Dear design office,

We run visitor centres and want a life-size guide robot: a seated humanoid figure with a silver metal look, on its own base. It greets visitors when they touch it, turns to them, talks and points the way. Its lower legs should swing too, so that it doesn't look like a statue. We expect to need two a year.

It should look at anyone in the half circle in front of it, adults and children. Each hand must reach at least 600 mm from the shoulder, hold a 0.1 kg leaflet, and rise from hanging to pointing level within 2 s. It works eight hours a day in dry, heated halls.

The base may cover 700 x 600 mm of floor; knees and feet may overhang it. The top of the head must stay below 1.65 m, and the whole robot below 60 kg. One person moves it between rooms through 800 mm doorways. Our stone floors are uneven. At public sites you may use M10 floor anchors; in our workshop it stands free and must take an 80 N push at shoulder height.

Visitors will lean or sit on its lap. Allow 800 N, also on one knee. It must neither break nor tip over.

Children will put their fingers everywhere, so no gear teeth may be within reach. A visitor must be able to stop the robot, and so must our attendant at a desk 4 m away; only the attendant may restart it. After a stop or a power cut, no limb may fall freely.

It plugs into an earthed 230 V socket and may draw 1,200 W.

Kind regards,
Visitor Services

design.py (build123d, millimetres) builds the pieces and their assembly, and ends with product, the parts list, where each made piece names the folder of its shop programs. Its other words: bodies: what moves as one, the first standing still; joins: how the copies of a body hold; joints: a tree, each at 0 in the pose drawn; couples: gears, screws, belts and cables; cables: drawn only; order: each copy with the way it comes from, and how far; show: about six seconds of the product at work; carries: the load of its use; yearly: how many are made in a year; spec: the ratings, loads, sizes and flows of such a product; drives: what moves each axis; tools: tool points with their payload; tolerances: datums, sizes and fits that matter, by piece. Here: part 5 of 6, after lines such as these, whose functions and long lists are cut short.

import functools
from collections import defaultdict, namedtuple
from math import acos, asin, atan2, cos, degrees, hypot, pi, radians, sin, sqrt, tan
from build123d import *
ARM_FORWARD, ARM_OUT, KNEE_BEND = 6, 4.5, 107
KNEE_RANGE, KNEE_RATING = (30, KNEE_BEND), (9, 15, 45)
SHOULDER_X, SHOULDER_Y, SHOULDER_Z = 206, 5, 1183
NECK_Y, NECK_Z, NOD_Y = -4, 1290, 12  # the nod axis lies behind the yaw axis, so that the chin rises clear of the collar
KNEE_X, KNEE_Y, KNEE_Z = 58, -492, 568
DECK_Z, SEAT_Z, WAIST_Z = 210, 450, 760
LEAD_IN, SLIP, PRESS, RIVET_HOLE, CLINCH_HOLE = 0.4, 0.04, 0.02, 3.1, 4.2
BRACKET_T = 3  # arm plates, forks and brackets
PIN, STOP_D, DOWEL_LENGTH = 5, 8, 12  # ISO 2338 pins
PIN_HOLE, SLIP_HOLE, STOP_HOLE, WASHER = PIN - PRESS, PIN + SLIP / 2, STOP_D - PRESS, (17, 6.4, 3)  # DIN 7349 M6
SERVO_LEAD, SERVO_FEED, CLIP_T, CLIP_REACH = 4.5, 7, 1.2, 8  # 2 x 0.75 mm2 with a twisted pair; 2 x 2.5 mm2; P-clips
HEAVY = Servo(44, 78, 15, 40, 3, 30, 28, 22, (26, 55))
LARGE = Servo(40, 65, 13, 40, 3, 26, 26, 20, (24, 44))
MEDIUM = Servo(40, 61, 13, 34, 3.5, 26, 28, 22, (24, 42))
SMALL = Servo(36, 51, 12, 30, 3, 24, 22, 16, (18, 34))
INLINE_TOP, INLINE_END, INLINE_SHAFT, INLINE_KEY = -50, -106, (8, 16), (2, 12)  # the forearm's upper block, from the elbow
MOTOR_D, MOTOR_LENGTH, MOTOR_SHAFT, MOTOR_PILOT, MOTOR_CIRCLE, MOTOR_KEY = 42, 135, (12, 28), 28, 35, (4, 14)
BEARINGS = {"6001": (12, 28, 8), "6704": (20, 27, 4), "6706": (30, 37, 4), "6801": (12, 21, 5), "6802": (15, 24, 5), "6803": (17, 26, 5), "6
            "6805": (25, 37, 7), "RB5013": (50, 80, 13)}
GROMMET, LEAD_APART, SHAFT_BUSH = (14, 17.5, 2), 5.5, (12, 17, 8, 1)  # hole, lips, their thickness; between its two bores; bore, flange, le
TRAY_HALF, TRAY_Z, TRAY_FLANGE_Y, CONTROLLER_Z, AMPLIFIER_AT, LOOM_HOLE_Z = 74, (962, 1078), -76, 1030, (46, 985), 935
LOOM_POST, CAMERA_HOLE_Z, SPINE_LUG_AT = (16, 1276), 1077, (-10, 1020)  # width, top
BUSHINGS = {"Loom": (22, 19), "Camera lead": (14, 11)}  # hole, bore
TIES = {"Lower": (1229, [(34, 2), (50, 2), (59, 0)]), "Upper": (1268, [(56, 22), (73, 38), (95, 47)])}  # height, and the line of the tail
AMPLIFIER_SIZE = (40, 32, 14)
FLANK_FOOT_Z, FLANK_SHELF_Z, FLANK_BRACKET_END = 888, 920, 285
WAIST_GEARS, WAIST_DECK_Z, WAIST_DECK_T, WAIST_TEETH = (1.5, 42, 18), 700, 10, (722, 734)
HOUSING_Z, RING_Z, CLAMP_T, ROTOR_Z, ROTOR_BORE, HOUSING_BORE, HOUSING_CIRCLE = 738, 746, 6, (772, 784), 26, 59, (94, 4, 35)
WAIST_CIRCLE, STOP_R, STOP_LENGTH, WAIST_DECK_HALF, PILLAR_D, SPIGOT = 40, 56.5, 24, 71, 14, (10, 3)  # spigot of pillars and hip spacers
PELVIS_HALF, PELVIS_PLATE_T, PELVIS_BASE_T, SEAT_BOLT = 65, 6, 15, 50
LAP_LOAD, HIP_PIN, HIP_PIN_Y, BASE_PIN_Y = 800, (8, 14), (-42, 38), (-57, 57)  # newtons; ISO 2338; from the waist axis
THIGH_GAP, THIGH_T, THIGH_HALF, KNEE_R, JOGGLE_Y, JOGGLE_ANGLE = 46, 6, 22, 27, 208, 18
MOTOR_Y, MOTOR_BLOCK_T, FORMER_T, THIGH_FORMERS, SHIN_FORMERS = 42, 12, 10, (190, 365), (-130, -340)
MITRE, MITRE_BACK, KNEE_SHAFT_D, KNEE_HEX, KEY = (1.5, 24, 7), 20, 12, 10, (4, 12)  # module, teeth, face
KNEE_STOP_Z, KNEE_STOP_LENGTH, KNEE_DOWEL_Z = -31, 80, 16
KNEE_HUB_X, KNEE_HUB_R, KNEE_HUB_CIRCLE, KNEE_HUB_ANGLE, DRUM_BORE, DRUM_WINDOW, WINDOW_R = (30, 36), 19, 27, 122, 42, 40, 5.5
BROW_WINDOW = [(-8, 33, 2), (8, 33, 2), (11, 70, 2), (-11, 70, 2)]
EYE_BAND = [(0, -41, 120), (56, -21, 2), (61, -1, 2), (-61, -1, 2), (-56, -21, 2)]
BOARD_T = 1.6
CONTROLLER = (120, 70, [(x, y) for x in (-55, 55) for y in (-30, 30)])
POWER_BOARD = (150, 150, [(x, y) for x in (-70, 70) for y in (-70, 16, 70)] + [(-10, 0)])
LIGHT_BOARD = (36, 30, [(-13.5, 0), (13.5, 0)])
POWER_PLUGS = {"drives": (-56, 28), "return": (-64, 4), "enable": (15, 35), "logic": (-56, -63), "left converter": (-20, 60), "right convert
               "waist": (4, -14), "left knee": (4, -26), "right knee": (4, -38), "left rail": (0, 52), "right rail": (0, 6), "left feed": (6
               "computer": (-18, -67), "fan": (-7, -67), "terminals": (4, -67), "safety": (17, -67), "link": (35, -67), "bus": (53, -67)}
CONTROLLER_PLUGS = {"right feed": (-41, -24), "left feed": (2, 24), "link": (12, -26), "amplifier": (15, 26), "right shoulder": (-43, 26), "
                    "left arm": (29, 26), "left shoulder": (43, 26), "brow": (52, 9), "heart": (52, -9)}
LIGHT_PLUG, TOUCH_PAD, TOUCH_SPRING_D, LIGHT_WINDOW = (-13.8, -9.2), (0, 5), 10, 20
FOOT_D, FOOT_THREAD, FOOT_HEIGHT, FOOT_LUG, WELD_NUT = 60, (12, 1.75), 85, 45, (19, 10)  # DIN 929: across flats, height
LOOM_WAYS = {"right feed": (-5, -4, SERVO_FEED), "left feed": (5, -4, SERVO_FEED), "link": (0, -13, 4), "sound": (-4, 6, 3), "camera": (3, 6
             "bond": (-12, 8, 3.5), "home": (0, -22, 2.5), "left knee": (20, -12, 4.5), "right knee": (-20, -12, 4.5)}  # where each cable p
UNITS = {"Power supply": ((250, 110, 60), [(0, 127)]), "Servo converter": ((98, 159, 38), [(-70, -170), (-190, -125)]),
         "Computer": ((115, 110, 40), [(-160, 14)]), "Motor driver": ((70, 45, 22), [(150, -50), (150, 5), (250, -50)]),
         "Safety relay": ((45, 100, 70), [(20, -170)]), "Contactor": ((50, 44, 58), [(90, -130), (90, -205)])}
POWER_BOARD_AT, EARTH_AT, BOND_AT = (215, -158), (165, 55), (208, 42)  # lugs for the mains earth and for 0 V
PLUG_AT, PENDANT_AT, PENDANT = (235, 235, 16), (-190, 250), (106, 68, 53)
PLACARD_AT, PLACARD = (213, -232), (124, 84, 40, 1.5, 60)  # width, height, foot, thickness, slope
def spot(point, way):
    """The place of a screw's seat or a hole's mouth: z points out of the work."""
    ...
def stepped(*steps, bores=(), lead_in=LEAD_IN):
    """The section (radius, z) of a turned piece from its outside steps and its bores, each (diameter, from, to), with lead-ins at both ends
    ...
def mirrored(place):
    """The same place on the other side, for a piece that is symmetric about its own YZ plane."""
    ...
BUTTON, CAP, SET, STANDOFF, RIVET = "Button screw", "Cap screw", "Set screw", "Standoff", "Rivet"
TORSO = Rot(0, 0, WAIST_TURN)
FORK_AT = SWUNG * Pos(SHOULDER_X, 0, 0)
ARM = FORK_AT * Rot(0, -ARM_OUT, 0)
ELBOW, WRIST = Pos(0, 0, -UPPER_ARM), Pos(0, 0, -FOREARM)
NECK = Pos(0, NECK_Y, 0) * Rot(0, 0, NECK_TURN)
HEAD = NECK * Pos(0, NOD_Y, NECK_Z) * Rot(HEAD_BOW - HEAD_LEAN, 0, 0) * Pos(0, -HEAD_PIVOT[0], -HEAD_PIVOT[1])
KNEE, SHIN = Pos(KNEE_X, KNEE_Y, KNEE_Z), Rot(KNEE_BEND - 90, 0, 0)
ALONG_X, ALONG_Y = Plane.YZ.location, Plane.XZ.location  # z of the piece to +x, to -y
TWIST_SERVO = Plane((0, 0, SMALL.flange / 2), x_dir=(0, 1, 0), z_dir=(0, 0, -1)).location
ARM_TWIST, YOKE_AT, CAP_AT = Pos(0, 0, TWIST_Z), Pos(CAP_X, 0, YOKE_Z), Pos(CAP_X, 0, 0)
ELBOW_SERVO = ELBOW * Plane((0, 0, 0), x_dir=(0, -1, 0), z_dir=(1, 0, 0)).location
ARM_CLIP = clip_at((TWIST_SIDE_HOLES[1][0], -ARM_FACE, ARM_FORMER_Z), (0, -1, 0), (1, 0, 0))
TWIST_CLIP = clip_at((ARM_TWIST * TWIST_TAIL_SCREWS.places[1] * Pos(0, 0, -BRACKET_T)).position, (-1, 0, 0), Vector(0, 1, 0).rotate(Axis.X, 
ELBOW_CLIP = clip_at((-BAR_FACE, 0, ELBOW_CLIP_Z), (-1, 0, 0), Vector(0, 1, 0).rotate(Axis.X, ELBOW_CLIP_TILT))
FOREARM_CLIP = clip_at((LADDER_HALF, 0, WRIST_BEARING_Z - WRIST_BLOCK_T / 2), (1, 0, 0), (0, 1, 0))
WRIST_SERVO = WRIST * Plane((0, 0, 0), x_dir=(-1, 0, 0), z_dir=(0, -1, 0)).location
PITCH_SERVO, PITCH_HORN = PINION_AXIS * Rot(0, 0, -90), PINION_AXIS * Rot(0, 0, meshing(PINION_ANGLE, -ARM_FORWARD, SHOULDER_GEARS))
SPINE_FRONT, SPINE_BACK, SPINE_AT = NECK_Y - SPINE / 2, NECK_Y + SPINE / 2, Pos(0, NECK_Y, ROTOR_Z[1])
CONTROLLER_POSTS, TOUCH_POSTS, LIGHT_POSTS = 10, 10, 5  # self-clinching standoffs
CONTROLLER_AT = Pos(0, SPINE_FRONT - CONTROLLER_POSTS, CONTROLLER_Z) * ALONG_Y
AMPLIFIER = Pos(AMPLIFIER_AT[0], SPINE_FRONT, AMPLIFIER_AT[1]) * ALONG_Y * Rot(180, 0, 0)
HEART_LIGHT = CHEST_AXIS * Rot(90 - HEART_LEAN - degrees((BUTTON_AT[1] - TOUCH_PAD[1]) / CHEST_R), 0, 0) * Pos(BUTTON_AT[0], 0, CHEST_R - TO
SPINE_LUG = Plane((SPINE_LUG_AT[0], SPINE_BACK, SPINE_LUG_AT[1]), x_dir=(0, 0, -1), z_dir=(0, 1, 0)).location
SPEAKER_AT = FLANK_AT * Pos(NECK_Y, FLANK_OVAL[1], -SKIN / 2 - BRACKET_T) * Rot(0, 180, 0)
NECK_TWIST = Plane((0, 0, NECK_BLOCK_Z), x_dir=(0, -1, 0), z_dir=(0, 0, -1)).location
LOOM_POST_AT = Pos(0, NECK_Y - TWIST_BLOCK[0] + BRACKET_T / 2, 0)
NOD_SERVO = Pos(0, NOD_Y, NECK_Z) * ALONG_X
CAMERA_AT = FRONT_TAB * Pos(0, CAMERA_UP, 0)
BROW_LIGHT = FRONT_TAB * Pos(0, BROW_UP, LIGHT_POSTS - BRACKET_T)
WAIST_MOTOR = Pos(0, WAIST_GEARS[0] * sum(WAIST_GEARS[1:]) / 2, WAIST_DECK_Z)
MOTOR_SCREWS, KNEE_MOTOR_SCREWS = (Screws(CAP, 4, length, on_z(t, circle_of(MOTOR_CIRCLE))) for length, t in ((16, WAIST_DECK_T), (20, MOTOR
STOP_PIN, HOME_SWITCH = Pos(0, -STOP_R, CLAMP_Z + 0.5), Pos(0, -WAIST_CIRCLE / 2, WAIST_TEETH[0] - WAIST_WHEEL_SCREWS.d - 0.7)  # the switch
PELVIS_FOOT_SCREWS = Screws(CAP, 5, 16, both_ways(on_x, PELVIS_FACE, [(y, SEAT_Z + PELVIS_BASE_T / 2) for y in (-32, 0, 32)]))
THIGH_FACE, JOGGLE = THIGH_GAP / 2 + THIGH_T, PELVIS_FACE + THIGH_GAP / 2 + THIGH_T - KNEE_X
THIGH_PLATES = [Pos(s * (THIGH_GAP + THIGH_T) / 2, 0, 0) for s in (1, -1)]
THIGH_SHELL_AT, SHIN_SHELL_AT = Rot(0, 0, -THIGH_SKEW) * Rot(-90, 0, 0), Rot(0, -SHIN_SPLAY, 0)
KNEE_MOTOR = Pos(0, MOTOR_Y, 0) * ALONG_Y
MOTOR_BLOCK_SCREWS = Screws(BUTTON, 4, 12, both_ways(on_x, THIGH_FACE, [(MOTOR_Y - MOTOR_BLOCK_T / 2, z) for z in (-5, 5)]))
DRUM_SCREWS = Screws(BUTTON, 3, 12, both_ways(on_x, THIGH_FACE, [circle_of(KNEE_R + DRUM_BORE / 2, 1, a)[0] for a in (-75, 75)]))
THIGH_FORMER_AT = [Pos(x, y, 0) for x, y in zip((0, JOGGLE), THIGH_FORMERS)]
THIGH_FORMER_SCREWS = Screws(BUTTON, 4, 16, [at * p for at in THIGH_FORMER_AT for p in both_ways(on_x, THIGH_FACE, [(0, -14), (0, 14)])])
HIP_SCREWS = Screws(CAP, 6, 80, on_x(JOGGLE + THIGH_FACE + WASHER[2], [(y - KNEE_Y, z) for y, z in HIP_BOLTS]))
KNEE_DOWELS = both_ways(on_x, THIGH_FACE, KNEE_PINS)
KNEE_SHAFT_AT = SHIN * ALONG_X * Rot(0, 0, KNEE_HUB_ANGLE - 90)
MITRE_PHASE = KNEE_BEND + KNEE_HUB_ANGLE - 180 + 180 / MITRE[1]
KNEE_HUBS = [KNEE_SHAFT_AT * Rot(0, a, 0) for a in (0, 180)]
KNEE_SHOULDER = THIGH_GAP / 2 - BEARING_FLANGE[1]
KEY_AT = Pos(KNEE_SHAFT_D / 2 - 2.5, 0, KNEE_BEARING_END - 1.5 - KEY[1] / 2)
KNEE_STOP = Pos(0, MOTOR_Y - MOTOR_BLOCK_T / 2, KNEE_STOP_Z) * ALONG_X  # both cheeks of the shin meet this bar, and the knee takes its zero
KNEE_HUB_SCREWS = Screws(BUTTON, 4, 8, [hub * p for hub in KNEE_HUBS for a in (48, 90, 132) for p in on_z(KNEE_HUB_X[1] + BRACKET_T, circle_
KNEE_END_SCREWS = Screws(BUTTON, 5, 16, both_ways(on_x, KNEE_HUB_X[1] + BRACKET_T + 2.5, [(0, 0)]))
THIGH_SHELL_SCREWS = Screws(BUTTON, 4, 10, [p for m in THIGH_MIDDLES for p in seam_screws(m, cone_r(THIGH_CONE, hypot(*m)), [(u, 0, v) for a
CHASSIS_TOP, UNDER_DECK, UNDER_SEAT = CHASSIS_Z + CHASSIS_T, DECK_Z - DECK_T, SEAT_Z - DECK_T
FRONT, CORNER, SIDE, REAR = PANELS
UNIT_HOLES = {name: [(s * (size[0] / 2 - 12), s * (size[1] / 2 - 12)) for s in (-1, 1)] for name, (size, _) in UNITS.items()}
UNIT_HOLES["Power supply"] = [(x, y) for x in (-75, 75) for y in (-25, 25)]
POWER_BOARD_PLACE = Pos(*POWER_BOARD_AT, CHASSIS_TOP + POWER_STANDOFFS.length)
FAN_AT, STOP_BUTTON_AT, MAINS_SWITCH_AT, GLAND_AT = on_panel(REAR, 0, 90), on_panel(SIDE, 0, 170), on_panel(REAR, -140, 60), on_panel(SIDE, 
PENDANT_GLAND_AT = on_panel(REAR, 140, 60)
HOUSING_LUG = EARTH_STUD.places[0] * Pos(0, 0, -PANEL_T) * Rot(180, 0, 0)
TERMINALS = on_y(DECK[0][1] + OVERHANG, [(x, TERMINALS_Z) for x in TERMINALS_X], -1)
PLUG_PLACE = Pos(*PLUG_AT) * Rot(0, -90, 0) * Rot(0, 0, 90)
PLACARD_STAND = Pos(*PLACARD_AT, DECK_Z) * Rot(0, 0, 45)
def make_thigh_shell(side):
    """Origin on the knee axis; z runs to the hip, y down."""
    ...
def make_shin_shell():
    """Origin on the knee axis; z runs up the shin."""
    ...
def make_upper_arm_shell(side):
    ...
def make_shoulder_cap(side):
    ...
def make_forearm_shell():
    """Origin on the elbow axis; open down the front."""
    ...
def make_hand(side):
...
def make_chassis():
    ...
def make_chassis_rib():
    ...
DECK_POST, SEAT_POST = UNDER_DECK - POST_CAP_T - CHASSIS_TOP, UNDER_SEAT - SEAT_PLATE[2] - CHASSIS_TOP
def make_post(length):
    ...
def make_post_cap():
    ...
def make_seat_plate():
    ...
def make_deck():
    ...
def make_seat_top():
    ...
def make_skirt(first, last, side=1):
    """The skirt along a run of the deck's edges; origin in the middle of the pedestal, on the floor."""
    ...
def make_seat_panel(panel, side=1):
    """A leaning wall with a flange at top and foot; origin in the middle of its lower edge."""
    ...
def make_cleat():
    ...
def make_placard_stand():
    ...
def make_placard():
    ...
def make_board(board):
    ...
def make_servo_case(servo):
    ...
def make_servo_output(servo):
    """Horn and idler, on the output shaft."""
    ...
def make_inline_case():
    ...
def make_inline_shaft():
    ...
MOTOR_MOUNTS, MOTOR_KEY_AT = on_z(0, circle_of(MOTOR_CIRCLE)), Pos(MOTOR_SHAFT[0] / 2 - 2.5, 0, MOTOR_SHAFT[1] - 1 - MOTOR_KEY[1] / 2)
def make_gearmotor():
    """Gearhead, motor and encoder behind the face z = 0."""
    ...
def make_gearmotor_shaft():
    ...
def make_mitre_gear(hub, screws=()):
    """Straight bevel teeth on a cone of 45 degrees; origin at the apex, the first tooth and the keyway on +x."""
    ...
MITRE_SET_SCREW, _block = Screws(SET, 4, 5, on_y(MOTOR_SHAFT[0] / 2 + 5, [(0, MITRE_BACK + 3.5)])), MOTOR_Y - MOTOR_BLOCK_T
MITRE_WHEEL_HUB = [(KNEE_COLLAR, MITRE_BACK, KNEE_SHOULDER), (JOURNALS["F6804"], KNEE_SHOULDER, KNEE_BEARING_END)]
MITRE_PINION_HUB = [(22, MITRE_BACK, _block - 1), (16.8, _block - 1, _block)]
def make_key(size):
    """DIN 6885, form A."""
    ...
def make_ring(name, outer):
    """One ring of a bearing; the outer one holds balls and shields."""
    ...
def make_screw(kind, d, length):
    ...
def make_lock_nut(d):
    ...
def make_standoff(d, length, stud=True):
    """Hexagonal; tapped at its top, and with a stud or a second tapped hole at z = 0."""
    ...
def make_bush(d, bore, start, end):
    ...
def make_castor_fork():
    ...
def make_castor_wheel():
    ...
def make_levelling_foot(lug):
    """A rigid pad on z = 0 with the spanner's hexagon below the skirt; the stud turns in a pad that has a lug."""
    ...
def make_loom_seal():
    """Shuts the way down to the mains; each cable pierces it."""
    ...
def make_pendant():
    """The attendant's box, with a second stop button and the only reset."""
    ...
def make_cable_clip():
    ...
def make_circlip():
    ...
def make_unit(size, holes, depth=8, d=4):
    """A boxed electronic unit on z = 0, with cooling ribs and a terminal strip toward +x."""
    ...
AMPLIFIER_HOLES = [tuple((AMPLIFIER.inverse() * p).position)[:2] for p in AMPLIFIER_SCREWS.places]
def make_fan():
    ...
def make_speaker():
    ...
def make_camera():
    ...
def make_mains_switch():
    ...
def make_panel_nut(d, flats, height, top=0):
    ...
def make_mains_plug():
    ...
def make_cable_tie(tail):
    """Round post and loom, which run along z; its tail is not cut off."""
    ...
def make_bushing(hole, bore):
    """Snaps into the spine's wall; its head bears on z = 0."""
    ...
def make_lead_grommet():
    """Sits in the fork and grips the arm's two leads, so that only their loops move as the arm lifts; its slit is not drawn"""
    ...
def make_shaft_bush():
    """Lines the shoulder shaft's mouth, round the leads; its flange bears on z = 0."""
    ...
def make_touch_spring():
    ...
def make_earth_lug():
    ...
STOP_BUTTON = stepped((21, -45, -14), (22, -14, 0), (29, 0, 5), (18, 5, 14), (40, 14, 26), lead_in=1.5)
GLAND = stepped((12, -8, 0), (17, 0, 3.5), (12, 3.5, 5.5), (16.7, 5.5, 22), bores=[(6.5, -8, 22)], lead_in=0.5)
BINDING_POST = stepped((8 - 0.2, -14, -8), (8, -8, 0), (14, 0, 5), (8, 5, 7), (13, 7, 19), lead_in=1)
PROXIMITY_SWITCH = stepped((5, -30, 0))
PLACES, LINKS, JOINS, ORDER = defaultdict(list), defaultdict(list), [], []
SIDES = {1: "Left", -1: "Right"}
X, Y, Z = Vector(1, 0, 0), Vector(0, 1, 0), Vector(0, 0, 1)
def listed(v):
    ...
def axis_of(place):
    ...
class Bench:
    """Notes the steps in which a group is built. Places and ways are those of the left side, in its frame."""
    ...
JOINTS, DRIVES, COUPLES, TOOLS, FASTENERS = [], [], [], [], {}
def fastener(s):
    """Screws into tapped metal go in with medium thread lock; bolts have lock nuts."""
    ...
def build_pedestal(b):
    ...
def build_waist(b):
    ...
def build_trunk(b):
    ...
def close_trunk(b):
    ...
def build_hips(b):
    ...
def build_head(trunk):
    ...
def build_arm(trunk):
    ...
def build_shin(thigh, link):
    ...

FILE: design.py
def build_leg(base):
    word = SIDES[base.side]
    b, link, geared = base.aside(frame=KNEE), f"{word.lower()} shin", f"{word.lower()} knee pinion"
    turning, inners = b.view(link), []
    axle = b.aside(link)
    shaft = axle.put("Knee shaft", KNEE_SHAFT_AT)
    axle.put("Knee key", KNEE_SHAFT_AT * KEY_AT, Plane(KNEE_SHAFT_AT).x_dir * 10)
    wheel = axle.put("Mitre wheel", KNEE_SHAFT_AT, 30 * X)
    drive = Bench("base", b.place(KNEE_MOTOR))
    block = drive.put("Motor block")
    support = drive.bearing("6001", Pos(0, 0, MOTOR_BLOCK_T - BEARINGS["6001"][2]), geared, 15, block)
    motor = drive.unit(["Gearmotor", "Gearmotor shaft"], Location(), geared, -40 * Z, Rot(0, 0, MITRE_PHASE * b.side))
    JOINS.append([support, motor[1], "glue"])  # retaining compound
    drive.view(geared, Rot(0, 0, MITRE_PHASE * b.side)).put("Motor key", MOTOR_KEY_AT, 8 * X)
    drive.fasten(KNEE_MOTOR_SCREWS)
    on_shaft = drive.view(geared, Rot(0, 0, MITRE_PHASE * b.side) * Pos(0, 0, MOTOR_Y) * Rot(180, 0, 0))
    pinion = on_shaft.put("Mitre pinion", Location(), -30 * Z)
    on_shaft.fasten(MITRE_SET_SCREW)
    for way, place in zip((1, -1), THIGH_PLATES):
        plate = b.aside()
        cheek = plate.put("Thigh plate", place)
        inners.append(plate.bearing("F6804", ALONG_X * Rot(0, 90 - 90 * way, 0) * Pos(0, 0, KNEE_SHOULDER), link, -10, cheek))
        b.mount("thigh plate", plate, way * 40 * X)
        if way > 0:
            b.mount("knee shaft", axle, -40 * X)
            b.put("Knee drum", ALONG_X, -70 * X)
            b.mount("knee motor", drive, 25 * Y, -80 * X)
            for name, at in zip(("Knee former", "Hip former"), THIGH_FORMER_AT):
                b.put(name, at, 20 * Y, -150 * X)
            b.along("Hip spacer", [p * Pos(0, 0, -WASHER[2] - THIGH_T - THIGH_GAP) for p in HIP_SCREWS.places], -10)
    JOINS.extend([*pair, "press"] for pair in zip((wheel, shaft), inners))
    b.along("Dowel", [p * Pos(0, 0, -DOWEL_LENGTH) for p in KNEE_DOWELS], 20, to=block, join="press")
    b.fasten(DRUM_SCREWS, MOTOR_BLOCK_SCREWS, THIGH_FORMER_SCREWS)
    b.put(f"{word} thigh shell", THIGH_SHELL_AT, axis_of(THIGH_SHELL_AT) * -560)
    b.fasten(THIGH_SHELL_SCREWS)
    b.along("Stop bar", [KNEE_STOP * Pos(0, 0, -KNEE_STOP_LENGTH / 2)], KNEE_STOP_LENGTH, to=block, join="press")
    for place in KNEE_HUBS:
        turning.put("Knee hub", place, axis_of(place) * 9.5, -60 * Y)
    b.mount("shin", build_shin(b, link), Plane(SHIN).y_dir * -3, axis_of(SHIN) * -80)
    for place in KNEE_HUBS:
        turning.put("Knee washer", place * Pos(0, 0, KNEE_HUB_X[1]), axis_of(place) * 3, 60 * (Z - Y))
    turning.fasten(KNEE_END_SCREWS, KNEE_HUB_SCREWS)
    base.mount("leg", b, (HIP_PIN[1] / 2 + 0.5) * X, -250 * Y)
    hip = base.view(frame=KNEE)
    for place in HIP_SCREWS.places:
        screw = hip.aside()
        screw.put(fastener(HIP_SCREWS), place)
        screw.along("Washer M6", [place * Pos(0, 0, -WASHER[2])], -HIP_SCREWS.length - 5)
        hip.mount("hip screw", screw, (HIP_SCREWS.length + 6) * X)
    hip.nuts(HIP_SCREWS, WASHER[2] + 2 * THIGH_T + THIGH_GAP + PELVIS_PLATE_T)
    b.drive(f"{word.lower()} knee", link, ALONG_X, [a - KNEE_BEND for a in KNEE_RANGE], motor, KNEE_RATING)
    b.hinge(geared, geared, KNEE_MOTOR)
    COUPLES.append({"follows": geared, "drive": f"{word.lower()} knee", "ratio": 1, "between": [pinion, wheel]})


BASE = Bench("base")
TRUNK = Bench("trunk", root=TORSO, steps=BASE.steps)
build_pedestal(BASE)
build_waist(BASE)
build_trunk(TRUNK)
build_hips(BASE)
close_trunk(TRUNK)
for _side in SIDES:
    build_arm(TRUNK.view(side=_side))
build_head(TRUNK)
for _name, (_z, _) in TIES.items():
    TRUNK.steps.append({"put": [TRUNK.copy(f"{_name} cable tie", LOOM_POST_AT * Pos(0, 0, _z))], "in_place": "tied"})
    JOINS.append([f"{_name} cable tie-1", "Loom post-1", "tie"])
BASE.along("Mains plug", [PLUG_PLACE], 40)
BASE.put("Stop pendant", Pos(*PENDANT_AT))
_stand = BASE.put("Placard stand", PLACARD_STAND, join="rests", to="Deck-1")
BASE.along("Placard", [PLACARD_STAND * Rot(PLACARD[4], 0, 0)], 20, to=_stand, join="glue")


# ======== Cables
def cable(d, finish, *runs):
    """Each run is a bench, then points in its frame."""
    links, points = zip(*((b.link, b.point(p)) for b, *line in runs for p in line))
    legs = [(q - p).normalized() for p, q in zip(points, points[1:])]
    ways = [(a + b).normalized() for a, b in zip(legs[:1] + legs, legs + legs[-1:])]
    return {"d": d, "finish": f"{finish} rubber", "through": [[link, listed(p), listed(w)] for link, p, w in zip(links, points, ways)]}


def out_of(place, length=10):
    """A lead's first two points, straight out of its socket."""
    return [place.position, (place * Pos(0, 0, length)).position]


def into(place, length=10):
    return out_of(place, length)[::-1]


def socket(servo, at, way):
    """A servo's socket: on the side toward way along its x, or at its tail."""
    tail = servo.head - servo.length
    return at * spot((way * (servo.width / 2 - 3), tail + 9, 0), (way, 0, 0)) if way else at * spot((0, tail + 3, 0), (0, -1, 0))


def terminal(name, offset, k=0):
    (width, _, height), spots = UNITS[name]
    return Pos(spots[k][0] + width / 2 - 3, spots[k][1] + offset, CHASSIS_TOP + height / 2)


def power_plug(name):
    return POWER_BOARD_PLACE * Pos(*POWER_PLUGS[name], BOARD_T)


def controller_plug(name):
    return CONTROLLER_AT * Pos(*CONTROLLER_PLUGS[name], BOARD_T)


def arch(start, end, height, *via):
    """Over the units on the chassis, from one upright socket to another."""
    a, b = start.position, end.position
    first, last = (Vector(via[k]) if via else other for k, other in ((0, b), (-1, a)))
    bend = lambda p, to: Vector(p.X, p.Y, height) + Vector(to.X - p.X, to.Y - p.Y, 0).normalized() * 20
    return [a, (a.X, a.Y, height - 20), bend(a, first), *via, bend(b, last), (b.X, b.Y, height - 20), b]


def riser(start, name, *via):
    """From a socket on the chassis up through the seal in the seat."""
    x, y, _ = LOOM_WAYS[name]
    return [*out_of(start, 40), *via, (x, y, 380), (x, y, SEAT_Z - 20), (x, y, SEAT_Z + 5), (x, y, SEAT_Z + 20)]


def loom(name, dx, up):
    """Through the waist's bore, up the spine and out of its front; dx, up: its place in the bushing."""
    x, y, _ = LOOM_WAYS[name]
    return ((BASE, (x, y, 560), (dx, -up, WAIST_DECK_Z - 10)),
            (TRUNK, (dx, NECK_Y / 2 - up, ROTOR_Z[1] + 10), (dx, NECK_Y - up, FLANK_FOOT_Z), (dx, NECK_Y - up, LOOM_HOLE_Z - 21), (dx, SPINE_FRONT + 1, LOOM_HOLE_Z - up), (dx, SPINE_FRONT - 5, LOOM_HOLE_Z - up)))


def in_clip(clip):
    """A lead's way down through a P-clip."""
    return sorted(((clip[0] * Pos(CLIP_REACH, y, SERVO_LEAD / 2 + CLIP_T)).position for y in (7, 4, -4, -7)), key=lambda p: -p.Z)


def arm_chain(side):
    """Both leads leave the fork's grommet in a slack loop in the armpit, which the shoulder's roll draws out; the arm's twist draws out a bow between two clips."""
    name, trunk = SIDES[side].lower(), TRUNK.view(side=side)
    fork, upper = trunk.view(f"{name} shoulder", FORK_AT), trunk.view(f"{name} upper arm", ARM)
    elbow = upper.view(f"{name} elbow")
    forearm, wrist = (upper.view(f"{name} {link}", ELBOW) for link in ("forearm", "wrist"))
    twist, inline = ARM_TWIST * TWIST_SERVO, [spot((s * (SMALL.width / 2 - 3), 0, INLINE_TOP - 22), (s, 0, 0)) for s in (-1, 1)]
    in_shaft = lambda s: (fork, *((x, s * LEAD_APART / 2, 0) for x in (-108, -75, -48, -44, -39)))
    return [*(cable(SERVO_LEAD, "black", *runs) for runs in (
        [(trunk, *out_of(controller_plug("left shoulder"), 16), (60, -66, 1062), (88, -50, 1076), (107, -24, 1086), *into(socket(LARGE, PITCH_SERVO, 1), 16))],
        [(trunk, *out_of(socket(LARGE, PITCH_SERVO, -1), 5), (100, -18, 1169), (80, -18, 1178), (72, -6, 1183), (86, SHOULDER_Y - LEAD_APART / 2, SHOULDER_Z)), in_shaft(-1),
         (upper, (-30, -6, -2), (-27, -15, -13), (-28, -20, -32), (-28, -17, -54), (-28, -14, -72), (-28, -3, -82), (-28, 9, -77), (-30, 12, -65), (-30, 6, -56), *into(socket(HEAVY, ALONG_Y, -1), 5))],
        [(trunk, *out_of(controller_plug("left arm"), 16), (38, -64, 1074), (62, -48, 1092), (72, -10, 1102), (68, 8, 1140), (70, 8, 1172), (86, SHOULDER_Y + LEAD_APART / 2, SHOULDER_Z)), in_shaft(1),
         (upper, (-32, 6, 1), (-25, 18, -9), (-31, 22, -28), (-39, 6, -39), (-38, -14, -39), (-28, -27, -47),
          *in_clip(ARM_CLIP), (-28, -26, -108), *into(socket(SMALL, twist, -1), 6))],
        [(upper, *out_of(socket(SMALL, twist, 1), 6), (-33, 25, -118), (-43, 22, -129), *in_clip(TWIST_CLIP), (-45, -8, -161), (-39, -17, -175)),
         (elbow, (-33, -17, -191), (-27, -3, -207), *in_clip(ELBOW_CLIP), (-28, 23, -243), (-21, 33, -247), (-8, 34, -245), *into(socket(MEDIUM, ELBOW_SERVO, -1), 7))],
        [(elbow, *out_of(socket(MEDIUM, ELBOW_SERVO, 1), 7), (-9, -32, -241), (-29, -27, -240), (-42, -12, -240), (-41, 4, -248)),
         (forearm, (-33, 6, 8), (-32, 5, -22), (-31, 2, -56), *into(inline[0], 7))],
        [(forearm, *out_of(inline[1], 7), (29, 3, -84), (25, 7, -102), *in_clip(FOREARM_CLIP), (24, 4, -146)),
         (wrist, (12, 0, -159), (1, 0, -172), (0, 0, -190), *into(socket(SMALL, WRIST_SERVO, 0), 30))])),
        cable(3, "black", (trunk, *out_of(SPEAKER_AT * Pos(0, 0, 17), 10), (84, 2, 1044), (76, 10, 1020), (40 + 26 * side, 12, 1000) if side > 0 else (40, 28, 1010)),
              (TRUNK, *[(20, 28, 1000)] * (side < 0), *into(AMPLIFIER * Pos(17, -3 * side, 7), 14)))]


def knee_lead(side):
    thigh, name, k = BASE.view(side=side), f"{SIDES[side].lower()} knee", 1 if side > 0 else 2
    return cable(LOOM_WAYS[name][2], "black", (BASE, *riser(terminal("Motor driver", 10, k), name, (120, -20, 160) if side > 0 else (130, -35, 170), (30 * side, -20, 270))),
                 (thigh, (26, -13, 520), (50, -15, 562), (78, -16, KNEE_Z), (KNEE_X + JOGGLE, -42, KNEE_Z)),
                 (thigh.view(frame=KNEE), (JOGGLE, THIGH_FORMERS[1], 0), (JOGGLE - 3, JOGGLE_Y + 126, 0), (3, JOGGLE_Y + 6, 0), (0, THIGH_FORMERS[0], 0), (0, MOTOR_Y + MOTOR_LENGTH, 0)))


HEAD_BENCH, NECK_BENCH = TRUNK.view("head", HEAD), TRUNK.view("neck", NECK)
YAW_SERVO, SWITCH_BACK, LUG = Pos(0, NECK_Y, 0) * NECK_TWIST * TWIST_SERVO, MAINS_SWITCH_AT * Pos(0, 0, -28) * Rot(180, 0, 0), Pos(EARTH_AT[0] - 14, EARTH_AT[1], CHASSIS_TOP + 4)
BOND_LUG = Pos(BOND_AT[0] - 14, BOND_AT[1], CHASSIS_TOP + 4)
LIGHT_SOCKET, TIE_POINTS = spot((*LIGHT_PLUG, BOARD_T + 1.6), (-1, 0, 0)), [LOOM_POST_AT.position + Vector(0, BRACKET_T / 2 + 1.6, z + dz) for z, _ in TIES.values() for dz in (-5, 5)]
CORD_END, PENDANT_LEAD_END = (at * Pos(0, 0, -8) * Rot(180, 0, 0) for at in (GLAND_AT, PENDANT_GLAND_AT))
DRIVER_PLUGS = ["waist", "left knee", "right knee"]

# Black and grey cables are sheathed, with two cores or more; green and red ones, the drives' return, the bonds and those at the terminals are single.
# Each cable ends in its socket, without its plug or ferrules; at the servos the cores leave the sheath and turn in an angled plug
# Rails
#   230 V, 6 A: cord, gland, two-pole switch with 8 A fuse, power supply. Earth: cord to a lug on bare metal of the chassis; from there to the power supply, and to a stud of the housing.
#   24 V, 50 A: the power supply. With every drive at its peak it gives 42 A: converters 26, motor drivers 15, the rest 1.6.
#   0 V is bonded to the chassis at the power supply, in 6 mm2, and from there past the waist's bearing to the spine, in 2.5 mm2.
#     The thin lead from the pelvis to the black terminal lies beside that bond, behind a 3 A fuse of its own.
#   24 V that stays on, 3 A fuse on the power board: computer, fan, terminals, safety relay and, by the link, the controller's logic.
#   24 V for the drives, in 6 mm2: two contactors in series, then the power board, with a 20 A fuse for each converter and, behind a relay, 7.5 A for each motor driver.
#   18 V, 20 A, left and right: converter, 20 A fuse and relay on the power board, 2.5 mm2 feed, controller. There each chain of 0.75 mm2 has its fuse:
#     shoulder 7 A (pitch 3.3 A and roll 3.5 A at their peaks), arm 7 A (twist 1.6, elbow 2.6, forearm 1.2, wrist 1.6), neck 5 A (2 x 1.6); amplifier 2 A.
#   5 V, 1 A: the controller's regulator, for its logic and both light boards. The camera takes 5 V from the computer's USB.
# Stop
#   Both channels of both stop buttons go to the safety relay, which drops the contactors, watches their mirror contacts, and tells the controller by the link's fifth core.
#   Only the pendant's reset starts it again. Its first output, two contacts in series, is the enable line: this pulls in the power board's three relays and charges
#     the drives through a 0.5 A resettable fuse, a blocking diode and a resistor. Its second closes both contactors half a second later. Nothing bridges a contactor.
#   Each relay changes its load (left servos, right servos, motor drivers) over from the supply to a braking resistor, so that no supply can feed a resistor.
#   A stop or a mains cut opens the enable line, which the drives cannot feed back, and the relays drop in about 30 ms: the motors then brake as generators
#     through their bridges' diodes. A level arm sinks at about 40 degrees a second, and a stretched knee at about 30.
# Drives and sensors
#   Each bus servo holds its driver and its angle sensor; a chain has four cores (18 V, 0 V, RS-485).
#   Waist and knee gearmotors: one driver each, by one cable for motor and encoder. The home switch goes to the waist's driver; a knee finds its zero by creeping onto its stop bar. No joint has a holding brake.
#   A second RS-485 line runs from the computer through the drivers to the power board, and on in the link. The touch spring and the lights go to the controller, the speakers to the amplifier.
CABLES = [
    cable(6.4, "black", (BASE, *out_of(PLUG_PLACE * Rot(180, 0, 0), 14), (282, 200, 5), (304, 120, 20), (316, 66, 140), (316, 52, 222), (300, 32, 272), (256, -4, 312),
                         *into(GLAND_AT * Pos(0, 0, 22), 12), *out_of(CORD_END, 10), (140, 10, 305), *into(SWITCH_BACK * Pos(0, 12, 0), 26))),
    cable(2.5, "green", (BASE, *out_of(CORD_END * Pos(0, 2, 0), 8), (162, -10, 296), (154, 40, 200), *into(LUG, 30))),
    cable(2.5, "green", (BASE, *arch(LUG * Pos(-2, 0, 0), terminal("Power supply", 28), 145))),
    cable(2.5, "green", (BASE, *out_of(LUG * Pos(2, 0, 0), 30), (162, 56, 190), (164, 56, 270), (152, 70, 326), *into(HOUSING_LUG * Pos(-14, 0, 4), 20))),
    cable(6, "black", (BASE, *out_of(SWITCH_BACK * Pos(0, -12, 0), 14), (134, 58, 232), (128, 80, 188), (124, 146, 166), *into(terminal("Power supply", 42), 36))),
    # 24 V
    cable(SERVO_FEED, "black", (BASE, *arch(terminal("Power supply", -8), power_plug("logic"), 186, (132, 30, 182), (128, -120, 186)))),
    cable(5, "black", (BASE, *arch(terminal("Power supply", -24), power_plug("return"), 156, (116, 30, 156), (116, -80, 156)))),
    cable(5, "red", (BASE, *arch(terminal("Power supply", -40), terminal("Contactor", 11), 144, (108, 0, 144)))),
    cable(5, "red", (BASE, *arch(terminal("Contactor", -11), terminal("Contactor", 11, 1), 140))),
    cable(5, "red", (BASE, *arch(terminal("Contactor", -11, 1), power_plug("drives"), 132, (132, -146, 132)))),
    cable(5, "black", (BASE, *arch(terminal("Power supply", 10), BOND_LUG * Pos(-2, 0, 0), 124, (176, 92, 124)))),
    cable(LOOM_WAYS["bond"][2], "black", (BASE, *riser(BOND_LUG * Pos(2.5, 0, 0), "bond", (186, 36, 168), (130, 22, 214), (20, 30, 280), (-10, 14, 330)), (-10, 8, 560), (-4, 7, WAIST_DECK_Z - 10)),
          (TRUNK, (-5, 4, ROTOR_Z[1] + 10), (-5, 3, LOOM_HOLE_Z), (-4, -2, CAMERA_HOLE_Z - 18), (-2, SPINE_BACK - 9, CAMERA_HOLE_Z - 1.5), (-2, SPINE_BACK + 4, CAMERA_HOLE_Z),
           (-7, 34, 1073), (-10, 35, 1060), *into(SPINE_LUG * Pos(-18, 0, 2.5) * Rot(0, -90, 0), 8))),
    *(cable(SERVO_FEED, "black", (BASE, *arch(power_plug(f"{side} {plug}"), terminal("Servo converter", offset, k), height, (100, y, height), (20, y, height))))
      for k, side, y in ((0, "left", -88), (1, "right", -104)) for plug, offset, height in (("converter", 10, 164 + 10 * k), ("rail", 50, 174 + 20 * k))),
    *(cable(4.5, "black", (BASE, *arch(power_plug(name), terminal("Motor driver", -12, k), 128 + 8 * k, *[(238, -130, 136), (238, -60, 136)] * (k == 1), *[(176, -112, 128)] * (k == 0)))) for k, name in enumerate(DRIVER_PLUGS)),
    cable(3, "black", (BASE, *arch(power_plug("computer"), terminal("Computer", -44), 150, (130, -168, 150), (50, -100, 150), (-40, -34, 150)))),
    cable(3, "black", (BASE, *out_of(power_plug("fan"), 50), (184, -190, 186), (136, -140, 200), (50, -60, 215), (40, 50, 250), *into(FAN_AT * Pos(-30, -26, -27) * Rot(180, 0, 0), 16))),
    *(cable(2.5, colour, (BASE, *out_of(power_plug("terminals") * Pos(dx, 0, 0), 50), (198 + dx, -240 - 2 * dx, 160), *into(post * Pos(0, 0, -14) * Rot(180, 0, 0), 24)))
      for colour, dx, post in zip(("red", "black"), (-1.3, 1.3), TERMINALS)),
    # The stop circuit
    cable(3, "grey", (BASE, *arch(power_plug("safety"), terminal("Safety relay", -38), 158, (196, -204, 158), (140, -196, 158)))),
    cable(4, "grey", (BASE, *arch(terminal("Safety relay", 22), power_plug("enable"), 166, (70, -166, 166), (150, -176, 166), (228, -166, 166)))),
    *(cable(3, "grey", (BASE, *arch(terminal("Safety relay", offset), terminal("Contactor", 2, k), 156))) for k, offset in enumerate((10, -24))),
    cable(4, "grey", (BASE, *out_of(terminal("Safety relay", -8), 70), (10, -130, 300), (-90, -90, 360), *into(mirrored(STOP_BUTTON_AT) * Pos(0, 0, -45) * Rot(180, 0, 0), 20))),
    # The pendant's lead is 7 m long and reaches the attendant's desk; it is drawn short
    cable(6.4, "grey", (BASE, *out_of(terminal("Safety relay", 34), 70), (-20, -80, 236), (-110, 10, 266), *into(PENDANT_LEAD_END, 30), *out_of(PENDANT_GLAND_AT * Pos(0, 0, 22), 14),
                        (-120, 214, 220), (-92, 240, 90), *into(spot((PENDANT_AT[0] + PENDANT[0] / 2, PENDANT_AT[1], PENDANT[2] / 2), X), 20))),
    # The RS-485 line, from the computer by way of the three drivers to the power board
    cable(3, "grey", (BASE, *arch(terminal("Computer", 6), terminal("Motor driver", 0, 1), 130, (70, 26, 130), (120, 14, 130)))),
    cable(3, "grey", (BASE, *arch(terminal("Motor driver", -4, 1), terminal("Motor driver", 0, 2), 120))),
    cable(3, "grey", (BASE, *arch(terminal("Motor driver", -4, 2), terminal("Motor driver", 0), 112))),
    cable(3, "grey", (BASE, *arch(terminal("Motor driver", -4), power_plug("bus"), 160, (246, -84, 160), (258, -150, 160)))),
    # Waist, home switch and knees
    cable(4.5, "black", (BASE, *riser(terminal("Motor driver", 10), "waist", (146, -6, 196), (20, 16, 290)), *into(WAIST_MOTOR * Pos(0, 0, -MOTOR_LENGTH) * Rot(180, 0, 0), 30))),
    cable(2.5, "black", (BASE, *riser(terminal("Motor driver", 15), "home", (146, -24, 196), (14, -24, 290)), *into(HOME_SWITCH * Pos(0, 0, -30) * Rot(180, 0, 0), 40))),
    *(knee_lead(side) for side in SIDES),
    # The main loom: two servo feeds, the link (24 V, 0 V, RS-485, stop), sound, camera
    cable(SERVO_FEED, "black", (BASE, *riser(power_plug("right feed"), "right feed", (274, -146, 172), (240, -166, 196), (170, -170, 198), (110, -140, 226), (60, -100, 250), (0, -26, 320))), *loom("right feed", -3.8, 0),
          (TRUNK, (-12, -50, 946), (-34, -72, 980), *into(controller_plug("right feed"), 22))),
    cable(SERVO_FEED, "black", (BASE, *riser(power_plug("left feed"), "left feed", (277, -102, 160), (246, -66, 182), (160, -36, 204), (30, -6, 300))), *loom("left feed", 3.8, 0),
          (TRUNK, (4, -54, 946), (-2, -80, 990), (0, -80, 1036), *into(controller_plug("left feed"), 24))),
    cable(4, "grey", (BASE, *riser(power_plug("link"), "link", (240, -204, 180), (160, -186, 198), (104, -150, 236), (50, -110, 262), (4, -36, 330))), *loom("link", 0, 5),
          (TRUNK, (12, -44, 934), (13, -64, 984), *into(controller_plug("link"), 16))),
    cable(3, "grey", (BASE, *riser(terminal("Computer", -28), "sound", (-60, 0, 200), (-10, 6, 290))), *loom("sound", 0, -5),
          (TRUNK, (18, -38, 950), (42, -30, 950), (58, -4, 952), (62, 8, 966), *into(AMPLIFIER * Pos(17, 8, 7), 12))),
    cable(3, "black", (BASE, *riser(terminal("Computer", -12), "camera", (-56, 12, 200), (-2, 12, 290)), (3, 6, 560), (4, 7, WAIST_DECK_Z - 10)),
          (TRUNK, (5, 4, ROTOR_Z[1] + 10), (5, 3, LOOM_HOLE_Z), (2, -2, CAMERA_HOLE_Z - 18), (2, SPINE_BACK - 9, CAMERA_HOLE_Z - 1.5), (2, SPINE_BACK + 4, CAMERA_HOLE_Z + 1), (3, 44, 1100), (8, 58, 1170),
           *(p + 1.5 * X for p in TIE_POINTS), (5, 43, 1285), (13, 37, 1297)),
          (HEAD_BENCH, (16, 81, -34), (15, 76, -20), (14, 64, 4), (14, 44, 36), (12, 20, 44), (6, 0, 22), (2, -20, 5), *into(CAMERA_AT * Rot(180, 0, 0), 14))),
    # From the controller
    cable(3, "black", (TRUNK, *out_of(controller_plug("amplifier"), 14), (24, -62, 1030), (52, -56, 994), (74, -40, 980), (80, -14, 984), (76, 4, 992), *into(AMPLIFIER * Pos(17, -8, 7), 10))),
    cable(2.5, "black", (TRUNK, *out_of(controller_plug("heart"), 14), (44, -66, 1030), (22, -72, 1044), (12, -74, 1062), (10, -84, 1072), *into(HEART_LIGHT * LIGHT_SOCKET, 14))),
    cable(3, "black", (TRUNK, *out_of(controller_plug("brow"), 14), (56, -54, 1060), (50, -42, 1084), (48, -10, 1092), (36, 40, 1104), (0, 62, 1170), *(p - 1.5 * X for p in TIE_POINTS), (-5, 43, 1285), (-13, 37, 1297)),
          (HEAD_BENCH, (-16, 81, -34), (-15, 76, -20), (-16, 62, 12), (-16, 38, 60), (-22, -4, 72), (-31, -38, 48), (-38, -53, 39), (-32, -65, 37), *into(BROW_LIGHT * LIGHT_SOCKET, 7))),
    cable(SERVO_LEAD, "black", (TRUNK, *out_of(controller_plug("neck"), 16), (-20, -60, 1074), (-38, -42, 1087), (-42, -6, 1092), (-34, 34, 1112), (-12, 56, 1142), *into(socket(SMALL, YAW_SERVO, 0), 10))),
    cable(SERVO_LEAD, "black", (TRUNK, *out_of(socket(SMALL, YAW_SERVO, 1), 6), (-31, 37, 1162), (-35, 52, 1184), (-26, 46, 1210)), (NECK_BENCH, (-9, 33, 1224), (-1, 17, 1231), *into(socket(SMALL, NOD_SERVO, 0), 11))),
    *arm_chain(1), *arm_chain(-1),
    # The bonding lead from the pelvis to the black terminal, with its spare length in a hank
    cable(2.5, "black", (BASE, *out_of(PELVIS_FOOT_SCREWS.places[0] * Pos(0, 0, 5), 8), (128, -96, 454), (154, -134, 450), (153, -215, 338), (147, -284, 216), (152, -298, 180),
                         *((132 + (15 + k % 3) * cos(radians(72 * k)), -306 - k / 3, 138 + (22 + k % 4) * sin(radians(-72 * k))) for k in range(24)), *into(TERMINALS[1] * Pos(0, 0, 19), 8))),
]


def placed(name, piece):
    return [place * piece for place in PLACES[name]]


if __name__ == "__main__":
    assembly = Compound(children=[
        *placed("Chassis", make_chassis()),  # Chassis
        *placed("Chassis rib", make_chassis_rib()),  # Chassis rib
        *placed("Deck post", make_post(DECK_POST)),  # Deck post
        *placed("Seat post", make_post(SEAT_POST)),  # Seat post
        *placed("Post cap", make_post_cap()),  # Post cap
        *placed("Seat plate", make_seat_plate()),  # Seat plate
        *placed("Deck", make_deck()),  # Deck
        *placed("Cleat", make_cleat()),  # Cleat
        *placed("Front skirt", make_skirt(0, 0)),  # Front skirt
        *placed("Left nose skirt", make_skirt(1, 3)),  # Left nose skirt
        *placed("Right nose skirt", make_skirt(1, 3, -1)),  # Right nose skirt
        *placed("Left side skirt", make_skirt(4, 6)),  # Left side skirt
        *placed("Right side skirt", make_skirt(4, 6, -1)),  # Right side skirt
        *placed("Rear skirt", make_skirt(7, 7)),  # Rear skirt
        *placed("Seat front panel", make_seat_panel(FRONT)),  # Seat front panel
        *placed("Left seat corner panel", make_seat_panel(CORNER)),  # Left seat corner panel
        *placed("Right seat corner panel", make_seat_panel(CORNER, -1)),  # Right seat corner panel
        *placed("Left seat side panel", make_seat_panel(SIDE)),  # Left seat side panel
        *placed("Right seat side panel", make_seat_panel(SIDE, -1)),  # Right seat side panel
        *placed("Seat rear panel", make_seat_panel(REAR)),  # Seat rear panel
        *placed("Seat top", make_seat_top()),  # Seat top
        *placed("Placard stand", make_placard_stand()),  # Placard stand
        *placed("Placard", make_placard()),  # Placard
        *placed("Power board", make_board(POWER_BOARD)),  # Power board
        *placed("Controller board", make_board(CONTROLLER)),  # Controller board
        *placed("Light board", make_board(LIGHT_BOARD)),  # Light board
        *placed("Pelvis base", make_pelvis_base()),  # Pelvis base
        *placed("Pelvis plate", make_pelvis_plate()),  # Pelvis plate
        *placed("Waist deck", make_waist_deck()),  # Waist deck
        *placed("Waist pinion", make_waist_pinion()),  # Waist pinion
        *placed("Waist pillar", make_turned(WAIST_PILLAR)),  # Waist pillar
        *placed("Waist housing", make_waist_housing()),  # Waist housing

        *placed("Clamp ring", make_clamp_ring()),  # Clamp ring
        *placed("Waist rotor", make_waist_rotor()),  # Waist rotor
        *placed("Waist liner", make_waist_liner()),  # Waist liner
        *placed("Waist wheel", make_waist_wheel()),  # Waist wheel
        *placed("Pelvis front shell", make_pelvis_shell(False)),  # Pelvis front shell
        *placed("Pelvis rear shell", make_pelvis_shell(True)),  # Pelvis rear shell
        *placed("Crotch", make_crotch()),  # Crotch
        *placed("Spine", make_spine()),  # Spine
        *placed("Spine angle", make_spine_angle()),  # Spine angle
        *placed("Waist sleeve", make_waist_sleeve()),  # Waist sleeve
        *placed("Flank bracket", make_flank_bracket()),  # Flank bracket
        *placed("Flank", make_flank()),  # Flank
        *placed("Shoulder beam", make_shoulder_beam()),  # Shoulder beam
        *placed("Board tray", make_board_tray()),  # Board tray
        *placed("Collar", make_collar()),  # Collar
        *placed("Back plate", make_back_plate()),  # Back plate
        *placed("Chest plate", make_chest_plate()),  # Chest plate
        *placed("Chest bracket", make_chest_bracket()),  # Chest bracket
        *placed("Heart", make_heart()),  # Heart
        *placed("Bezel", make_turned(BEZEL)),  # Bezel
        *placed("Button lens", make_button_lens()),  # Button lens
        *placed("Neck plate", make_neck_plate()),  # Neck plate
        *placed("Left neck cheek", make_neck_cheek(1)),  # Left neck cheek
        *placed("Right neck cheek", make_neck_cheek(-1)),  # Right neck cheek
        *placed("Twist block", make_twist_block()),  # Twist block
        *placed("Twist spindle", make_twist_spindle()),  # Twist spindle
        *placed("Inner twist spacer", make_turned(INNER_TWIST_SPACER)),  # Inner twist spacer
        *placed("Outer twist spacer", make_turned(OUTER_TWIST_SPACER)),  # Outer twist spacer
        *placed("Neck link block", make_neck_link_block()),  # Neck link block
        *placed("Loom post", make_loom_post()),  # Loom post
        *placed("Neck bar", make_neck_bar()),  # Neck bar
        *placed("Head frame", make_head_frame()),  # Head frame
        *placed("Head shell", make_head_shell()),  # Head shell
        *placed("Rear cap", make_rear_cap()),  # Rear cap
        *placed("Ear dome", make_ear_dome()),  # Ear dome
        *placed("Visor", make_visor()),  # Visor
        *placed("Brow window", make_window(BROW_WINDOW, 0.6)),  # Brow window
        *placed("Eye band", make_window(EYE_BAND, 0)),  # Eye band
        *placed("Left side plate", make_side_plate(1)),  # Left side plate
        *placed("Right side plate", make_side_plate(-1)),  # Right side plate
        *placed("Left gear guard", make_gear_guard(1)),  # Left gear guard
        *placed("Right gear guard", make_gear_guard(-1)),  # Right gear guard
        *placed("Gear pane", make_gear_pane()),  # Gear pane
        *placed("Shoulder hub", make_shoulder_hub()),  # Shoulder hub
        *placed("Shoulder shaft", make_shoulder_shaft()),  # Shoulder shaft
        *placed("Shaft collar", make_shaft_collar()),  # Shaft collar
        *placed("Shoulder wheel", make_shoulder_wheel()),  # Shoulder wheel
        *placed("Shoulder pinion", make_shoulder_pinion()),  # Shoulder pinion
        *placed("Shoulder fork", make_shoulder_fork()),  # Shoulder fork
        *placed("Horn hub", make_horn_hub()),  # Horn hub
        *placed("Arm plate", make_arm_plate()),  # Arm plate
        *placed("Arm former", make_arm_former()),  # Arm former
        *placed("Cap yoke", make_cap_yoke()),  # Cap yoke
        *placed("Shoulder cap", make_shoulder_cap(1)),  # Shoulder cap
        *placed("Right shoulder cap", make_shoulder_cap(-1)),  # Right shoulder cap
        *placed("Left upper arm shell", make_upper_arm_shell(1)),  # Left upper arm shell
        *placed("Right upper arm shell", make_upper_arm_shell(-1)),  # Right upper arm shell
        *placed("Arm link block", make_arm_link_block()),  # Arm link block
        *placed("Elbow bar", make_elbow_bar()),  # Elbow bar
        *placed("Elbow spacer", make_elbow_spacer()),  # Elbow spacer
        *placed("Elbow ear", make_elbow_ear()),  # Elbow ear
        *placed("Cross plate", make_cross_plate()),  # Cross plate
        *placed("Forearm plate", make_forearm_plate()),  # Forearm plate
        *placed("Wrist block", make_wrist_block()),  # Wrist block
        *placed("Wrist spindle", make_wrist_spindle()),  # Wrist spindle
        *placed("Wrist plate", make_wrist_plate()),  # Wrist plate
        *placed("Forearm shell", make_forearm_shell()),  # Forearm shell
        *placed("Cuff", make_cuff()),  # Cuff
        *placed("Wrist pane", make_wrist_pane()),  # Wrist pane
        *placed("Wrist fork", make_wrist_fork()),  # Wrist fork
        *placed("Left hand", make_hand(1)),  # Left hand
        *placed("Right hand", make_hand(-1)),  # Right hand
        *placed("Leaflet clip", make_leaflet_clip()),  # Leaflet clip
        *placed("Thigh plate", make_thigh_plate()),  # Thigh plate
        *placed("Motor block", make_motor_block()),  # Motor block
        *placed("Knee former", make_thigh_former(0)),  # Knee former
        *placed("Hip former", make_thigh_former(1)),  # Hip former
        *placed("Hip spacer", make_turned(HIP_SPACER)),  # Hip spacer
        *placed("Knee drum", make_knee_drum()),  # Knee drum
        *placed("Knee shaft", make_knee_shaft()),  # Knee shaft
        *placed("Knee hub", make_knee_hub()),  # Knee hub
        *placed("Knee washer", make_turned(KNEE_WASHER)),  # Knee washer
        *placed("Left thigh shell", make_thigh_shell(1)),  # Left thigh shell
        *placed("Right thigh shell", make_thigh_shell(-1)),  # Right thigh shell
        *placed("Shin channel", make_shin_channel()),  # Shin channel
        *placed("Upper shin former", make_shin_former(0)),  # Upper shin former
        *placed("Lower shin former", make_shin_former(1)),  # Lower shin former
        *placed("Shin shell", make_shin_shell()),  # Shin shell
        *placed("Foot", make_foot()),  # Foot
        *placed("Large servo case", make_servo_case(LARGE)),  # Large servo case
        *placed("Large servo output", make_servo_output(LARGE)),  # Large servo output
        *placed("Heavy servo case", make_servo_case(HEAVY)),  # Heavy servo case
        *placed("Heavy servo output", make_servo_output(HEAVY)),  # Heavy servo output
        *placed("Brushless servo case", make_servo_case(SMALL)),  # Brushless servo case
        *placed("Brushless servo output", make_servo_output(SMALL)),  # Brushless servo output
        *placed("Medium servo case", make_servo_case(MEDIUM)),  # Medium servo case
        *placed("Medium servo output", make_servo_output(MEDIUM)),  # Medium servo output
        *placed("Small servo case", make_servo_case(SMALL)),  # Small servo case
        *placed("Small servo output", make_servo_output(SMALL)),  # Small servo output
        *placed("In-line servo case", make_inline_case()),  # In-line servo case
        *placed("In-line servo shaft", make_inline_shaft()),  # In-line servo shaft
        *placed("Gearmotor", make_gearmotor()),  # Gearmotor
        *placed("Gearmotor shaft", make_gearmotor_shaft()),  # Gearmotor shaft
        *placed("Mitre wheel", make_mitre_gear(MITRE_WHEEL_HUB)),  # Mitre wheel
        *placed("Mitre pinion", make_mitre_gear(MITRE_PINION_HUB, [MITRE_SET_SCREW])),  # Mitre pinion
        *placed("Knee key", make_key(KEY)),  # Knee key
        *placed("Motor key", make_key(MOTOR_KEY)),  # Motor key
        *placed("Servo key", make_key(INLINE_KEY)),  # Servo key
        *placed("Circlip", make_circlip()),  # Circlip
        *placed("Bearing 6801 outer ring", make_ring("6801", True)),  # Bearing 6801 outer ring
        *placed("Bearing 6801 inner ring", make_ring("6801", False)),  # Bearing 6801 inner ring
        *placed("Bearing 6001 outer ring", make_ring("6001", True)),  # Bearing 6001 outer ring
        *placed("Bearing 6001 inner ring", make_ring("6001", False)),  # Bearing 6001 inner ring
        *placed("Bearing 6704 outer ring", make_ring("6704", True)),  # Bearing 6704 outer ring
        *placed("Bearing 6704 inner ring", make_ring("6704", False)),  # Bearing 6704 inner ring
        *placed("Bearing 6706 outer ring", make_ring("6706", True)),  # Bearing 6706 outer ring
        *placed("Bearing 6706 inner ring", make_ring("6706", False)),  # Bearing 6706 inner ring
        *placed("Bearing 6802 outer ring", make_ring("6802", True)),  # Bearing 6802 outer ring
        *placed("Bearing 6802 inner ring", make_ring("6802", False)),  # Bearing 6802 inner ring
        *placed("Bearing 6803 outer ring", make_ring("6803", True)),  # Bearing 6803 outer ring
        *placed("Bearing 6803 inner ring", make_ring("6803", False)),  # Bearing 6803 inner ring
        *placed("Bearing F6804 outer ring", make_ring("F6804", True)),  # Bearing F6804 outer ring
        *placed("Bearing F6804 inner ring", make_ring("F6804", False)),  # Bearing F6804 inner ring
        *placed("Bearing 6804 outer ring", make_ring("6804", True)),  # Bearing 6804 outer ring
        *placed("Bearing 6804 inner ring", make_ring("6804", False)),  # Bearing 6804 inner ring
        *placed("Bearing 6805 outer ring", make_ring("6805", True)),  # Bearing 6805 outer ring
        *placed("Bearing 6805 inner ring", make_ring("6805", False)),  # Bearing 6805 inner ring
        *placed("Bearing RB5013 outer ring", make_ring("RB5013", True)),  # Bearing RB5013 outer ring
        *placed("Bearing RB5013 inner ring", make_ring("RB5013", False)),  # Bearing RB5013 inner ring
        *placed("Castor fork", make_castor_fork()),  # Castor fork
        *placed("Castor wheel", make_castor_wheel()),  # Castor wheel
        *placed("Levelling foot", make_levelling_foot(False)),  # Levelling foot
        *placed("Bolt-down foot", make_levelling_foot(True)),  # Bolt-down foot
        *placed("Weld nut", make_panel_nut(FOOT_THREAD[0], *WELD_NUT)),  # Weld nut
        *placed("Power supply", make_unit(UNITS["Power supply"][0], UNIT_HOLES["Power supply"])),  # Power supply
        *placed("Servo converter", make_unit(UNITS["Servo converter"][0], UNIT_HOLES["Servo converter"])),  # Servo converter
        *placed("Computer", make_unit(UNITS["Computer"][0], UNIT_HOLES["Computer"])),  # Computer
        *placed("Motor driver", make_unit(UNITS["Motor driver"][0], UNIT_HOLES["Motor driver"])),  # Motor driver
        *placed("Safety relay", make_unit(UNITS["Safety relay"][0], UNIT_HOLES["Safety relay"])),  # Safety relay
        *placed("Contactor", make_unit(UNITS["Contactor"][0], UNIT_HOLES["Contactor"])),  # Contactor
        *placed("Stop pendant", make_pendant()),  # Stop pendant
        *placed("Loom seal", make_loom_seal()),  # Loom seal
        *placed("Cable clip", make_cable_clip()),  # Cable clip
        *placed("Amplifier", make_unit(AMPLIFIER_SIZE, AMPLIFIER_HOLES, d=3)),  # Amplifier
        *placed("Speaker", make_speaker()),  # Speaker
        *placed("Camera", make_camera()),  # Camera
        *placed("Fan", make_fan()),  # Fan
        *placed("Mains switch", make_mains_switch()),  # Mains switch
        *placed("Stop button", make_turned(STOP_BUTTON)),  # Stop button
        *placed("Stop button nut", make_panel_nut(22, 27, 6)),  # Stop button nut
        *placed("Cable gland", make_turned(GLAND)),  # Cable gland
        *placed("Gland nut", make_panel_nut(12, 17, 4)),  # Gland nut
        *placed("Red terminal", make_turned(BINDING_POST)),  # Red terminal
        *placed("Black terminal", make_turned(BINDING_POST)),  # Black terminal
        *placed("Terminal nut", make_panel_nut(8, 12, 3)),  # Terminal nut
        *placed("Earth lug", make_earth_lug()),  # Earth lug
        *placed("Mains plug", make_mains_plug()),  # Mains plug
        *placed("Lower cable tie", make_cable_tie(TIES["Lower"][1])),  # Lower cable tie
        *placed("Upper cable tie", make_cable_tie(TIES["Upper"][1])),  # Upper cable tie
        *placed("Home switch", make_turned(PROXIMITY_SWITCH)),  # Home switch
        *placed("Dowel", make_turned(stepped((PIN, 0, DOWEL_LENGTH)))),  # Dowel
        *placed("Hip dowel", make_turned(stepped((HIP_PIN[0], 0, HIP_PIN[1]), lead_in=0.8))),  # Hip dowel
        *placed("Stop bar", make_turned(stepped((STOP_D, 0, KNEE_STOP_LENGTH), lead_in=0.8))),  # Stop bar
        *placed("Long stop pin", make_turned(stepped((STOP_D, 0, STOP_LENGTH), lead_in=0.8))),  # Long stop pin
        *placed("Short stop pin", make_turned(stepped((PIN, 0, 10)))),  # Short stop pin
        *placed("Switch nut", make_panel_nut(5, 8, 2.5, top=2.5)),  # Switch nut
        *placed("Touch spring", make_touch_spring()),  # Touch spring
        *placed("Loom bushing", make_bushing(*BUSHINGS["Loom"])),  # Loom bushing
        *placed("Camera lead bushing", make_bushing(*BUSHINGS["Camera lead"])),  # Camera lead bushing
        *placed("Lead grommet", make_lead_grommet()),  # Lead grommet
        *placed("Shaft bush", make_shaft_bush()),  # Shaft bush
        *placed("Ladder spacer", make_standoff(3, SMALL.flange, stud=False)),  # Ladder spacer
        *placed("Clinch standoff M3x5", make_bush(CLINCH_HOLE, 3, 0, LIGHT_POSTS)),  # Clinch standoff M3x5
        *placed("Clinch standoff M3x10", make_bush(CLINCH_HOLE, 3, 0, CONTROLLER_POSTS)),  # Clinch standoff M3x10
        *placed("Insert M3", make_bush(4, 3, -5, 0)),  # Insert M3
        *placed("Insert M4", make_bush(5, 4, -8, 0)),  # Insert M4
        *placed("Lock nut M4", make_lock_nut(4)),  # Lock nut M4
        *placed("Lock nut M5", make_lock_nut(5)),  # Lock nut M5
        *placed("Lock nut M6", make_lock_nut(6)),  # Lock nut M6
        *placed("Washer M6", make_bush(*WASHER[:2], 0, WASHER[2])),  # Washer M6
        *placed("Button screw M2.5x5", make_screw(BUTTON, 2.5, 5)),  # Button screw M2.5x5
        *placed("Button screw M2.5x6", make_screw(BUTTON, 2.5, 6)),  # Button screw M2.5x6
        *placed("Button screw M2.5x8", make_screw(BUTTON, 2.5, 8)),  # Button screw M2.5x8
        *placed("Button screw M2.5x12", make_screw(BUTTON, 2.5, 12)),  # Button screw M2.5x12
        *placed("Button screw M2.5x16", make_screw(BUTTON, 2.5, 16)),  # Button screw M2.5x16
        *placed("Button screw M3x5", make_screw(BUTTON, 3, 5)),  # Button screw M3x5
        *placed("Button screw M3x6", make_screw(BUTTON, 3, 6)),  # Button screw M3x6
        *placed("Button screw M3x8", make_screw(BUTTON, 3, 8)),  # Button screw M3x8
        *placed("Button screw M3x10", make_screw(BUTTON, 3, 10)),  # Button screw M3x10
        *placed("Button screw M3x12", make_screw(BUTTON, 3, 12)),  # Button screw M3x12
        *placed("Button screw M3x16", make_screw(BUTTON, 3, 16)),  # Button screw M3x16
        *placed("Button screw M3x25", make_screw(BUTTON, 3, 25)),  # Button screw M3x25
        *placed("Button screw M4x6", make_screw(BUTTON, 4, 6)),  # Button screw M4x6
        *placed("Button screw M4x8", make_screw(BUTTON, 4, 8)),  # Button screw M4x8
        *placed("Button screw M4x10", make_screw(BUTTON, 4, 10)),  # Button screw M4x10
        *placed("Button screw M4x12", make_screw(BUTTON, 4, 12)),  # Button screw M4x12
        *placed("Button screw M4x16", make_screw(BUTTON, 4, 16)),  # Button screw M4x16
        *placed("Button screw M4x20", make_screw(BUTTON, 4, 20)),  # Button screw M4x20
        *placed("Button screw M5x8", make_screw(BUTTON, 5, 8)),  # Button screw M5x8
        *placed("Button screw M5x12", make_screw(BUTTON, 5, 12)),  # Button screw M5x12
        *placed("Button screw M5x16", make_screw(BUTTON, 5, 16)),  # Button screw M5x16
        *placed("Button screw M6x10", make_screw(BUTTON, 6, 10)),  # Button screw M6x10
        *placed("Cap screw M2.5x16", make_screw(CAP, 2.5, 16)),  # Cap screw M2.5x16
        *placed("Cap screw M2.5x20", make_screw(CAP, 2.5, 20)),  # Cap screw M2.5x20
        *placed("Cap screw M3x10", make_screw(CAP, 3, 10)),  # Cap screw M3x10
        *placed("Cap screw M3x20", make_screw(CAP, 3, 20)),  # Cap screw M3x20
        *placed("Cap screw M4x16", make_screw(CAP, 4, 16)),  # Cap screw M4x16
        *placed("Cap screw M4x20", make_screw(CAP, 4, 20)),  # Cap screw M4x20
        *placed("Cap screw M4x25", make_screw(CAP, 4, 25)),  # Cap screw M4x25
        *placed("Cap screw M4x35", make_screw(CAP, 4, 35)),  # Cap screw M4x35
        *placed("Cap screw M5x16", make_screw(CAP, 5, 16)),  # Cap screw M5x16
        *placed("Cap screw M5x55", make_screw(CAP, 5, 55)),  # Cap screw M5x55
        *placed("Cap screw M5x60", make_screw(CAP, 5, 60)),  # Cap screw M5x60
